We want to add a small wooden stool to our bedroom and dining range, about 3,000 a year. People will pull it up to the table as a spare seat, then leave it beside a bed with a lamp, a book and a glass on it. So it needs a flat top of at least 400 x 250 mm, level with ordinary dining chairs, which are 430 to 470 mm high. It has to fit a space 520 mm long and 350 mm wide, measured over whatever sticks out furthest. Keep it under 3.2 kg, because people will carry it about in one hand.

It's for adults up to 110 kg, and they'll drop onto it without looking. It mustn't tip or break when their weight comes down as little as 60 mm in from an edge, corners included. They'll also rest a foot on anything underneath that invites it. It mustn't rock on a flat floor.

It will live in heated homes, with dry winters and damp summers, and get wiped with a damp cloth. It should arrive whole, ready to sit on, and the customer should never have to tighten anything. When the surface gets scratched or dull, they should be able to freshen it up themselves without stripping the whole thing.

The designer's answer:

**Where the weight lands**

A 110 kg sitter weighs 1,079 N. I use 1,300 N as the static test load, a fifth above that weight. Someone who drops onto it can load it harder for a moment, so it needs a drop test too. The load may land 60 mm in from an end, a side or both, and the corner will be the worst case. For a resting foot I take 300 N.

I set the seat at 450 mm, in the middle of the chairs' range, and make the top 465 x 280 mm. That holds the 400 x 250 mm rectangle with room for rounded corners, and stays inside the 520 mm length.

Three legs would never rock, but they tip. Take the smallest top: a sitter 60 mm in from a corner is 140 mm along and 65 mm across from the middle. A centred triangle of feet filling the whole 520 x 350 mm reaches only 82 mm along at that point, or 40 mm across if I turn it the other way. So it has four legs, and the soles must be cut accurately.

On my longer top that sitter is 172.5 mm along. Upright legs would need their tops about 165 mm out from the middle to keep him inside the outer edges of the feet, and the seat would span some 330 mm. Leaning legs let the tops stand at 108 mm while the feet reach 199.5 mm. I lean them 11.5° lengthwise and 7° crosswise. The feet then span 306 mm across; at 12° crosswise they would span about 388 mm and miss the 350 mm limit.

**A thin seat with deep sockets**

The material is oak: hard, strong (straight-grained oak breaks at about 90 MPa in bending), and easily freshened with oil. Lacquer would resist a wet glass better, but a scratch in it can't be blended in at home.

A leg tenon 20 mm thick wants at least 30 mm of socket. A plain 30 mm slab gives that, but even at 400 x 250 mm it weighs 0.4 x 0.25 x 0.03 x 750 = 2.25 kg. With 1.1 kg of legs and stretchers that makes 3.35 kg, which is too heavy. Instead I use a 16 mm seat on two cross battens, 45 x 20 mm in section and 232 mm long. Together they hold each leg over 37 mm, and the battens keep the thin seat from cupping.

The battens' centres are 227 mm apart. A load midway gives 1,300 x 227 / 4 = 74 N m. The seat is three separate boards, so the 75 mm centre board may take all of that alone, at 23 MPa. A sitter 60 mm from an end is 59 mm past a batten's centre: 77 N m, or 24 MPa. The outer boards are wider, but the leg sockets bring them down to about the same strength. The rim is cut back underneath at 30° to a 7 mm edge, which lightens the seat and gives fingers a hold.

Oak moves about 1.5% across its grain through an indoor year, or 4.2 mm over this seat. If the seat were glued up in one piece, the leg tenons would tie it to the battens 170 mm apart. That would restrain about 2.5 mm, and a dry winter could crack it. Slots in the battens would free that, but then only 16 mm of seat would hold the legs sideways. So the three boards lie 3 mm apart, and each moves by itself. The battens are glued to the centre board over its whole 75 mm, and to each outer board over 50 mm around the legs. The widest strip they hold moves 75 x 1.5% = 1.1 mm. From the middle of the seat to a leg there are 81 mm of oak, which move 1.2 mm, so the gaps never close.

**Keeping the legs from spreading**

On a slippery floor, leaning legs slide outward. With no ties, a sitter 60 mm from one end puts 606 N on each near leg, at a lever of 99 mm to the batten. That is 60 N m on a 21.9 mm neck, or 58 MPa. I want far less in daily use, so the legs are tied.

A box of four stretchers at one height would bring two deep sockets together inside each leg. An H needs only one: a side stretcher joins the legs at each end, and a centre stretcher joins the two. I put them 150 mm above the floor, where the legs are nearly at their thickest. The centre stretcher's pull is 2 x 325 x 84 / 264 = 207 N; higher up, the shorter lever to the seat would raise it. What remains at the neck, for the sitter near the end, is (606 - 325) x 84 = 24 N m, or 23 MPa.

The legs swell to 34.6 mm near 200 mm up and taper to 25 mm at the foot. The side stretchers are 26 mm thick in the middle, because a 14 mm socket and a screw meet there. The centre stretcher is about 25 mm: a foot gives 300 x 338 / 4 = 25 N m, or 16 MPa.

**Joints that nobody has to tighten**

Bolts would suit a flat pack, but this stool arrives whole, and bolted wood loosens as it shrinks. I glue the joints and back up the ones that could pull out.

Each leg passes through batten and seat. Its neck is housed 12 mm deep in the batten, so the shoulder lies beyond the greatest bending and stops the leg from rising. An oak wedge spreads the tenon within the seat. It stands across the seat's grain, so it presses on end grain and can't split the board. The 2.4 mm kerf is forced to 3 mm at the top: 0.1 mm takes up the play and 0.5 mm is grip.

A stepped oak pin locks each side stretcher's tenon in its leg. Its shank is only 5 mm, because a 10 mm one would leave about 38 of the tenon's 174 mm². At each end of the centre stretcher, a 4 x 45 mm wood screw draws the tenon home. The screws are the only bought pieces. They are stainless steel, since oak's tannin attacks plain steel, and blackened.

**Making and assembling it**

At 12,000 legs a year, a CNC lathe suits the legs and stretchers; it turns each tenon on the same axis as its body. The profiles are smooth, without undercuts. Kerf, socket and sole follow in jigs. The double lean makes the legs left- and right-handed. The seat boards are planed, eased along their inner edges, clamped side by side with 3 mm strips between them and routed as one; the outline has outside curves only. Battens are planed strip, trimmed and eased on a router. The wedges are sawn from strip and tapered, the pins turned from dowel.

The battens are glued to the centre board first, then to the outer boards, with the 3 mm strips back in the gaps until the glue has set. A step drill in an angle jig bores seat and battens together. Its 118° point sets the shape of the leg's shoulder. Tenons are 0.1 mm under their sockets, to leave room for glue.

The leaning legs can't enter their sockets one after another once the stretchers are closed. So I start the stretcher joints with wet glue and leave them partly open, with the four tenons at the mouths of their sockets. Pressing the seat down 44 mm on a flat plate slides every leg along its own axis and closes all the joints at once. The screws and wedges go in next. Then leg and stretcher tenon are drilled together for the pins. Leg tenons, wedges and pins are made 5 mm or more too long and cut flush after curing. Sanding and oiling finish the stool.

**Check against the brief**

- Size: met, at 465 x 306 x 450 mm over the feet. The feet stand 13 mm outside the seat's greatest width on each side, where a toe may find them.
- Top and seat height: met, at 465 x 280 mm and 450 mm high. A glass or a lamp stands safely across the two 3 mm gaps, but a spill will run through them.
- Mass: to be weighed. It is about 2.85 kg with oak of 750 kg/m³. Dense oak, above about 840 kg/m³, would take it past 3.2 kg, so the oak must be sorted by density.
- Tipping 60 mm in from an edge: met, corners included. The load is then at most 172.5 mm along and 80 mm across, and the feet stand at 199.5 and 140 mm. The feet don't reach the very ends of the seat, though. A push of about 270 N on the end rim itself will tip an empty stool.
- Strength: to be tested. At a corner, the nearest leg takes 1,300 x (172.5/199.5 + 80/140.4) / 2 = 930 N. The stretchers take off the average share, which leaves roughly (930 - 325) x 84 = 51 N m lengthwise and (930 - 606) x 52 = 17 N m crosswise at its neck: together 54 N m, or 52 MPa. That is the highest stress I find and the first test, with a drop test to follow. Both must watch the battens too, since the legs will try to split them along the grain. The glue to the seat boards, whose grain runs the other way, has to hold them together. The neck would reach oak's 90 MPa at 1,300 x 90 / 52 = 2,250 N, about twice the sitter's weight, and a drop can do that. Before release the drop load must be worked out, and the neck made thicker if it falls short.
- Foot on a stretcher: met by calculation for 300 N. It isn't a step to stand on.
- Rocking: to be tested on each stool, since the soles are cut before glue-up.
- Dry winters and damp summers: to be tested, in dry and damp air. The battens restrain 1.1 mm at most, where a seat in one piece would have 2.5 mm restrained, and each gap changes by 1.2 of its 3 mm. A very dry room could still start a small crack at a leg socket or open a glue line. Wiping with a damp cloth isn't shown to be harmless yet: the oil and glue have to be chosen for it and tried.
- Arrives whole, nothing to tighten: met as built; whether the joints stay tight over years is to be tested.
- Freshening up at home: met with oil, which needs renewing now and then.

design.py (build123d, millimetres) builds the pieces and their assembly, and ends with product, the parts list, where each made piece names the folder of its shop programs. Its other words: bodies: what moves as one, the first standing still; joins: how the copies of a body hold; order: each copy with the way it comes from, and how far; carries: the load of its use; yearly: how many are made in a year; spec: the ratings, loads, sizes and flows of such a product; aside: pushed off its place meanwhile.

FILE: design.py
"""Oiled oak stool: a three-board seat on two battens, four wedged legs and an H-stretcher."""

from math import cos, radians, sin, tan

from build123d import *


HEIGHT = 450
GLUE_PLAY = 0.1  # comes off every tenon and pin
TENON_LEAD = 1  # chamfer on the end of every tenon and pin
TRIM = 5  # leg tenons, wedges and pins are made so much too long, and cut flush in the glued stool
DRILL_POINT = 118  # the shoulders of legs and pins match the step drills
RATED_N = 1300  # the test load for a sitter of 110 kg

# Seat: three planed boards, clamped with strips between them and routed as one
SEAT_L, SEAT_W = 465, 280
SEAT_T = 16
CENTRE_BOARD_W = 75
GAP, GAP_EDGE = 3, 1  # the boards aren't glued to each other, so each moves by itself; GAP_EDGE eases their upper edges
SWEEP_R, SWEEP_TURN, CORNER_R = 400, 12, 30  # the long sides sweep in toward the corners
TOP_EDGE_R, RIM_R = 2, 4
BEVEL_H, BEVEL_SLOPE = 9, 30  # the rim is cut back underneath

# Batten
BATTEN_L, BATTEN_W, BATTEN_T, BATTEN_R = 232, 45, 20, 2

# Leg: neck and tenon are turned on its axis, and their socket is bored at its lean through batten and seat together
TENON_X, TENON_Y = 108, 84  # on the seat's top, where the lean brings the tenons a little inward
RAKE, SPLAY = 11.5, 7  # lean along and across the seat
FOOT_D, SOLE_D, NECK_D, TENON_D = 25, 22, 22, 20
SWELL_D, SWELL_AT, SWELL_R = 36.5, 200, 2000  # where the two tapers would meet, and their blend
NECK_IN, NECK_OUT = 12, 3  # the neck is housed in the batten, so the shoulder lies past the greatest bending

# Wedge: it stands across the seat's grain, is driven until tight, and spreads the tenon within the seat only
WEDGE_W, WEDGE_HEAD = 19.6, 3  # at the seat's top
WEDGE_L, WEDGE_TIP = 16, 2.2
KERF_W, KERF_DEPTH = 2.4, 20  # sawn straight: the wedge forces it 0.6 wider, and the tenon 0.5 tight in its socket

# Stretchers
STRETCHER_Z, SIDE_SOCKET_D, CENTRE_SOCKET_D = 150, 15, 14
SIDE_SWELL_D, SIDE_SWELL_R = 29, 650  # the blend leaves it 26 thick
CENTRE_SWELL_D, CENTRE_SWELL_R = 30, 1700
SIDE_TENON_L, SIDE_PAST_AXIS = 28, 10  # the tenon ends beyond the leg's axis
GLUE_ROOM = 1  # behind that tenon, so that the seat's sockets alone space the legs
CENTRE_TENON_L, CENTRE_PAST_AXIS = 18, 4  # and this one beyond the side stretcher's

# Cross pin: a stepped dowel that slants down from the leg's inner face; leg and tenon are drilled together, and it is glued in both
PIN_HEAD_D = 10
PIN_D, PIN_SLANT = 5, 48  # the shank, and its angle to the leg's axis
PIN_STEP, PIN_IN = 12, 14  # the head ends so far short of the leg's axis, and the shank so far beyond

# Countersunk wood screw, sunk in the side stretcher
COUNTERBORE_D, SCREW_HEAD_D = 10, 8
SCREW_D, SCREW_L, SCREW_AT = 4, 45, 11  # SCREW_AT: head to the stretcher's axis
CLEARANCE_D, PILOT_D, PILOT_DEPTH = 4.5, 2.8, 39

# Places that follow from the sizes; those named _AT lie along a leg, from its sole
SEAT_Z = HEIGHT - SEAT_T
BATTEN_Z = SEAT_Z - BATTEN_T
BEVEL_W = BEVEL_H / tan(radians(BEVEL_SLOPE))
WEDGE_TAPER = (WEDGE_HEAD - WEDGE_TIP) / 2 / WEDGE_L  # of each face
SWEEP_X = SEAT_L / 2 - CORNER_R - (SWEEP_R - CORNER_R) * sin(radians(SWEEP_TURN))
RISE = cos(radians(RAKE)) * cos(radians(SPLAY))  # height gained by each mm of leg
LEG_L, BATTEN_AT, SOCKET_AT = HEIGHT / RISE, BATTEN_Z / RISE, STRETCHER_Z / RISE
SHOULDER_AT = BATTEN_AT + NECK_IN
FOOT_X = TENON_X + HEIGHT * tan(radians(RAKE))
FOOT_Y = TENON_Y + LEG_L * sin(radians(SPLAY))
BATTEN_X = FOOT_X - (BATTEN_Z + BATTEN_T / 2) * tan(radians(RAKE))
SOCKET_X = FOOT_X - STRETCHER_Z * tan(radians(RAKE))
SOCKET_Y = FOOT_Y - SOCKET_AT * sin(radians(SPLAY))
SIDE_L = 2 * (SOCKET_Y + SIDE_PAST_AXIS)
CENTRE_L = 2 * (SOCKET_X + CENTRE_PAST_AXIS)
SEAT_PLACE, BATTEN_PLACE = Pos(0, 0, SEAT_Z), Pos(BATTEN_X, 0, BATTEN_Z)
SIDE_PLACE = Pos(SOCKET_X, 0, STRETCHER_Z) * Rot(-90, 0, 0)
PIN_IN_LEG = Pos(0, 0, SOCKET_AT) * Rot(0, -PIN_SLANT, 0)
RAKED = Rot(0, -RAKE, 0)  # the lean of the end frame at +X
ENDS = [Rot(0, 0, 0), Rot(0, 0, 180)]
LEFT, RIGHT = HANDS = -1, 1  # the two legs of an end frame, seen from that end
ON_BASE = (Align.CENTER, Align.CENTER, Align.MIN)


def lean(hand):
    """Turns a leg from upright to the way it stands at the stool's +X end."""
    return RAKED * Rot(hand * SPLAY, 0, 0)


def leg_place(hand):
    return Pos(FOOT_X, hand * FOOT_Y, 0) * lean(hand)


def step_length(wide, narrow):
    return (wide - narrow) / 2 / tan(radians(DRILL_POINT / 2))


def leg_stations():
    """(diameter, z) along a leg as turned: foot, swell, neck, shoulder, tenon and lead-in."""
    neck, tenon, end = NECK_D - GLUE_PLAY, TENON_D - GLUE_PLAY, LEG_L + TRIM
    foot = FOOT_D - (SWELL_D - FOOT_D) * TRIM / SWELL_AT
    return [(foot, -TRIM), (SWELL_D, SWELL_AT), (neck, BATTEN_AT - NECK_OUT), (neck, SHOULDER_AT),
            (tenon, SHOULDER_AT + step_length(neck, tenon)), (tenon, end - TENON_LEAD), (tenon - 2 * TENON_LEAD, end)]


def stretcher_stations(length, socket_d, tenon_l, swell_d):
    """(diameter, z) along a stretcher: lead-in, plain tenon, taper, and the same again."""
    d, end = socket_d - GLUE_PLAY, length / 2
    half = [(d, end - tenon_l), (d, end - TENON_LEAD), (d - 2 * TENON_LEAD, end)]
    return [(d, -z) for d, z in reversed(half)] + [(swell_d, 0)] + half


def pin_stations(play):
    """(diameter, z) along a cross pin or its hole: shank, step and head."""
    shank, head = PIN_D - play, PIN_HEAD_D - play
    return [(shank, -PIN_IN), (shank, PIN_STEP - step_length(head, shank)), (head, PIN_STEP), (head, SWELL_D)]


def spindle(stations, swell_r=0):
    """A turning about Z through the stations; swell_r blends the widest one."""
    with BuildPart() as turning:
        with BuildSketch(Plane.XZ) as profile:
            Polygon((0, stations[0][1]), *[(d / 2, z) for d, z in stations], (0, stations[-1][1]), align=None)
            if swell_r:
                fillet(profile.vertices().sort_by(Axis.X)[-1], swell_r)
        revolve(axis=Axis.Z)
    return turning.part


def leg_socket():
    """The stepped bore through batten and seat, along a leg's axis."""
    return spindle([(NECK_D, BATTEN_AT - NECK_OUT), (NECK_D, SHOULDER_AT),
                    (TENON_D, SHOULDER_AT + step_length(NECK_D, TENON_D)), (TENON_D, LEG_L + TRIM)])


def wedge_outline():
    """The two sloping faces, with the seat's top at 0."""
    tip, head = WEDGE_TIP / 2, WEDGE_HEAD / 2 + WEDGE_TAPER * TRIM
    return (-head, TRIM), (-tip, -WEDGE_L), (tip, -WEDGE_L), (head, TRIM)


def seat_board(y_from, y_to):
    """One board of the seat, underside on z = 0, with its upper edges eased along the gaps."""
    socket = leg_socket()
    with BuildPart() as board:
        with BuildSketch():
            with BuildLine():
                side = Line((0, SEAT_W / 2), (SWEEP_X, SEAT_W / 2))
                bow = JernArc(side @ 1, side % 1, SWEEP_R, -SWEEP_TURN)
                corner = JernArc(bow @ 1, bow % 1, CORNER_R, SWEEP_TURN - 90)
                Polyline(corner @ 1, (SEAT_L / 2, 0), (0, 0), side @ 0)
            make_face()
            mirror(about=Plane.XZ)
            mirror(about=Plane.YZ)
        extrude(amount=SEAT_T, dir=(0, 0, 1))
        underside = board.faces().sort_by(Axis.Z)[0]
        chamfer(underside.edges(), BEVEL_W, BEVEL_H, reference=underside)
        fillet(board.edges().group_by(Axis.Z)[2], RIM_R)
        fillet(board.edges().group_by(Axis.Z)[-1], TOP_EDGE_R)
        with Locations(*[SEAT_PLACE.inverse() * end * leg_place(hand) for end in ENDS for hand in HANDS]):
            add(socket, mode=Mode.SUBTRACT)
        with BuildSketch(Plane.YZ):
            Polygon((y_from, 0), (y_to, 0), (y_to, SEAT_T - GAP_EDGE), (y_to - GAP_EDGE, SEAT_T),
                    (y_from + GAP_EDGE, SEAT_T), (y_from, SEAT_T - GAP_EDGE), align=None)
        extrude(amount=SEAT_L, both=True, mode=Mode.INTERSECT)
    return board.part


def make_centre_seat_board():
    return seat_board(-CENTRE_BOARD_W / 2, CENTRE_BOARD_W / 2)


def make_outer_seat_board():
    return seat_board(CENTRE_BOARD_W / 2 + GAP, SEAT_W)


def make_batten():
    socket = leg_socket()
    with BuildPart() as batten:
        with BuildSketch():
            RectangleRounded(BATTEN_W, BATTEN_L, BATTEN_R)
        extrude(amount=BATTEN_T)
        fillet(batten.edges().group_by(Axis.Z)[0], BATTEN_R)
        with Locations(*[BATTEN_PLACE.inverse() * leg_place(hand) for hand in HANDS]):
            add(socket, mode=Mode.SUBTRACT)
    return batten.part


def splayed_leg(hand):
    """As wedged and trimmed. Axis along Z from the middle of the sole; sole, socket and top lie parallel to the floor."""
    level, pin_hole = lean(hand).inverse(), spindle(pin_stations(0))
    with BuildPart() as leg:
        add(spindle(leg_stations(), SWELL_R))
        with Locations(level):  # sole and its chamfer, and the top cut flush with the seat
            Cone(SOLE_D / 2, SOLE_D / 2 + HEIGHT, HEIGHT, align=ON_BASE, mode=Mode.INTERSECT)
        with BuildSketch(Plane(Pos(0, 0, LEG_L) * level * RAKED * Rot(90, 0, 0))):  # kerf, forced open by the wedge
            Rectangle(KERF_W, 2 * KERF_DEPTH)
            Polygon(*wedge_outline(), align=None)
        extrude(amount=TENON_D, both=True, mode=Mode.SUBTRACT)
        with BuildSketch(Plane(Pos(0, 0, SOCKET_AT) * level * Rot(hand * 90, 0, 0)).offset(-SIDE_PAST_AXIS - GLUE_ROOM)):  # socket
            Circle(SIDE_SOCKET_D / 2)
        extrude(amount=SWELL_D, mode=Mode.SUBTRACT)
        with Locations(PIN_IN_LEG):
            add(pin_hole, mode=Mode.SUBTRACT)
    return leg.part


def make_left_leg():
    return splayed_leg(LEFT)


def make_right_leg():
    return splayed_leg(RIGHT)


def make_wedge():
    top = WEDGE_W / 2
    tip = top - WEDGE_L * tan(radians(SPLAY))
    with BuildPart() as wedge:
        with BuildSketch(Plane.XZ):
            Polygon(*wedge_outline(), align=None)
        extrude(amount=top, both=True)
        with BuildSketch(Plane.YZ):  # both edges draw in, so that it clears the socket of either leg
            Polygon((-top, TRIM), (-top, 0), (-tip, -WEDGE_L), (tip, -WEDGE_L), (top, 0), (top, TRIM), align=None)
        extrude(amount=WEDGE_HEAD, both=True, mode=Mode.INTERSECT)
        split(bisect_by=Plane(RAKED.inverse()), keep=Keep.BOTTOM)
    return wedge.part


def make_side_stretcher():
    with BuildPart() as stretcher:
        add(spindle(stretcher_stations(SIDE_L, SIDE_SOCKET_D, SIDE_TENON_L, SIDE_SWELL_D), SIDE_SWELL_R))
        with BuildSketch(Plane.YZ.offset(CENTRE_PAST_AXIS)):  # socket
            Circle(CENTRE_SOCKET_D / 2)
        extrude(amount=-SIDE_SWELL_D, mode=Mode.SUBTRACT)
        with BuildSketch(Plane.YZ.offset(SCREW_AT)):  # counterbore
            Circle(COUNTERBORE_D / 2)
        extrude(amount=SIDE_SWELL_D, mode=Mode.SUBTRACT)
        with Locations(Plane.YZ.offset(SCREW_AT)):
            CounterSinkHole(CLEARANCE_D / 2, SCREW_HEAD_D / 2, counter_sink_angle=90)
        with Locations(*[SIDE_PLACE.inverse() * leg_place(hand) * PIN_IN_LEG for hand in HANDS]):
            Hole(PIN_D / 2)
    return stretcher.part


def make_centre_stretcher():
    with BuildPart() as stretcher:
        add(spindle(stretcher_stations(CENTRE_L, CENTRE_SOCKET_D, CENTRE_TENON_L, CENTRE_SWELL_D), CENTRE_SWELL_R))
        with Locations(*stretcher.faces().filter_by(Plane.XY)):
            Hole(PILOT_D / 2, PILOT_DEPTH)
    return stretcher.part


def make_cross_pin():
    leg = spindle(leg_stations(), SWELL_R)
    with BuildPart() as pin:
        add(spindle(pin_stations(GLUE_PLAY)))
        chamfer(pin.edges().sort_by(Axis.Z)[0], TENON_LEAD)
        with Locations(PIN_IN_LEG.inverse()):  # flush with the leg's round
            add(leg, mode=Mode.INTERSECT)
    return pin.part


def make_screw():
    r, head = SCREW_D / 2, SCREW_HEAD_D / 2
    with BuildPart() as screw:
        with BuildSketch(Plane.XZ):
            Polygon((0, 0), (0, -SCREW_L), (r, 1.2 * SCREW_D - SCREW_L), (r, r - head), (head, 0), align=None)
        revolve(axis=Axis.Z)
    return screw.part


if __name__ == "__main__":
    outer_board, batten, side_stretcher = make_outer_seat_board(), make_batten(), make_side_stretcher()
    left_leg, right_leg = make_left_leg(), make_right_leg()
    wedge, pin, screw = make_wedge(), make_cross_pin(), make_screw()
    assembly = Compound(children=[
        SEAT_PLACE * make_centre_seat_board(),  # Centre seat board-1
        *[end * SEAT_PLACE * outer_board for end in ENDS],  # Outer seat board
        *[end * BATTEN_PLACE * batten for end in ENDS],  # Batten
        *[end * leg_place(LEFT) * left_leg for end in ENDS],  # Left leg
        *[end * leg_place(RIGHT) * right_leg for end in ENDS],  # Right leg
        *[end * Pos(TENON_X, hand * TENON_Y, HEIGHT) * RAKED * wedge for hand in HANDS for end in ENDS],  # Wedge
        *[end * SIDE_PLACE * side_stretcher for end in ENDS],  # Side stretcher
        Pos(0, 0, STRETCHER_Z) * Rot(0, 90, 0) * make_centre_stretcher(),  # Centre stretcher-1
        *[end * leg_place(hand) * PIN_IN_LEG * pin for hand in HANDS for end in ENDS],  # Cross pin
        *[end * Pos(SOCKET_X + SCREW_AT, 0, STRETCHER_Z) * Rot(0, 90, 0) * screw for end in ENDS],  # Screw
    ])

OAK_PIECES = ["Centre seat board", "Outer seat board", "Batten", "Left leg", "Right leg", "Wedge", "Side stretcher", "Centre stretcher"]
# Each corner by the number of its wedge and pin: its leg, and the signs of its x and y
CORNERS = {1: ("Left leg-1", 1, -1), 2: ("Left leg-2", -1, 1), 3: ("Right leg-1", 1, 1), 4: ("Right leg-2", -1, -1)}
COPY = {1: 1, -1: 2}  # of a pair, the copy on the plus and on the minus side
PIN_WAY, WEDGE_WAY = Plane(lean(RIGHT) * PIN_IN_LEG).z_dir, Plane(RAKED).z_dir
# The wet underframe meets the seat with each leg so far out along its axis, and the stretchers' tenons part way in; one press closes all
OPEN = Plane(lean(RIGHT)).z_dir * (BATTEN_AT - NECK_OUT - LEG_L - TRIM)

product = {
    "name": "Oak stool",
    "yearly": 3000,
    "pieces": {
        **{name: {"folder": name.lower().replace(" ", "_"), "material": "oak", "finish": "oak"} for name in OAK_PIECES},
        "Cross pin": {"folder": "cross_pin", "material": "oak", "finish": "walnut"},  # the finish is oil, which turns end grain as dark as walnut
        "Screw": {"bought": f"WOOD {SCREW_D}x{SCREW_L}", "material": "stainless steel 304", "finish": "blackened steel"},  # oak's tannin eats plain steel
    },
    "bodies": {"stool": []},
    "joins": [
        *[[f"Outer seat board-{n}", f"Batten-{m}", "glue"] for n in COPY.values() for m in COPY.values()],  # around the legs only
        *[["Centre seat board-1", f"Batten-{n}", "glue"] for n in COPY.values()],
        *[["Centre stretcher-1", f"Side stretcher-{n}", "glue"] for n in COPY.values()],
        *[[name, other, "glue"] for n, (name, x, y) in CORNERS.items() for other in
          (f"Side stretcher-{COPY[x]}", f"Batten-{COPY[x]}", f"Outer seat board-{COPY[y]}", f"Cross pin-{n}", f"Wedge-{n}")],
        *[[f"Cross pin-{n}", f"Side stretcher-{COPY[x]}", "glue"] for n, (name, x, y) in CORNERS.items()],
    ],
    "order": [
        {"group": "seat", "steps": [
            {"put": ["Centre seat board-1"]},
            {"put": ["Batten-1", "Batten-2"], "from": [0, 0, -1], "travel": 30},
            *[{"put": [f"Outer seat board-{n}"], "from": [0, 0, 1], "travel": 30} for n in COPY.values()],
        ]},
        {"put": ["Centre stretcher-1"]},
        *[{"put": [f"Side stretcher-{n}"], "from": [x, 0, 0], "travel": 30} for x, n in COPY.items()],
        *[{"put": [name], "from": [0, y, 0], "travel": 40} for name, x, y in CORNERS.values()],
        {"put": ["@seat"], "from": [0, 0, 1], "travel": 50, "aside": {
            "Centre stretcher-1": [0, 0, OPEN.Z],
            **{f"Side stretcher-{n}": [x * OPEN.X, 0, OPEN.Z] for x, n in COPY.items()},
            **{name: [x * OPEN.X, y * OPEN.Y, OPEN.Z] for name, x, y in CORNERS.values()}}},
        *[{"put": [f"Screw-{n}"], "from": [x, 0, 0], "travel": 60} for x, n in COPY.items()],
        *[{"put": [f"Wedge-{n}"], "from": [x * WEDGE_WAY.X, 0, WEDGE_WAY.Z], "travel": 30} for n, (name, x, y) in CORNERS.items()],
        *[{"put": [f"Cross pin-{n}"], "from": [x * PIN_WAY.X, y * PIN_WAY.Y, PIN_WAY.Z], "travel": 50}
          for n, (name, x, y) in CORNERS.items()],
    ],
    "carries": [{"on": ["Centre seat board-1", "Outer seat board-1", "Outer seat board-2"], "newtons": RATED_N}],
    "spec": {
        "size": [SEAT_L, round(2 * FOOT_Y + FOOT_D), HEIGHT],  # the feet stand wider than the seat
        "grams": 2850,
        "loads": [
            {"on": "Centre seat board-1", "newtons": RATED_N, "way": [0, 0, -1], "at": [SEAT_L / 2 - 100, 0, HEIGHT]},  # a sitter near one end
            {"on": "Outer seat board-1", "newtons": RATED_N, "way": [0, 0, -1], "at": [0, SEAT_W / 2 - 60, HEIGHT]},  # and near one side
            {"on": "Centre stretcher-1", "newtons": 300, "way": [0, 0, -1], "at": [0, 0, STRETCHER_Z]},  # a foot on the stretcher
        ],
    },
}
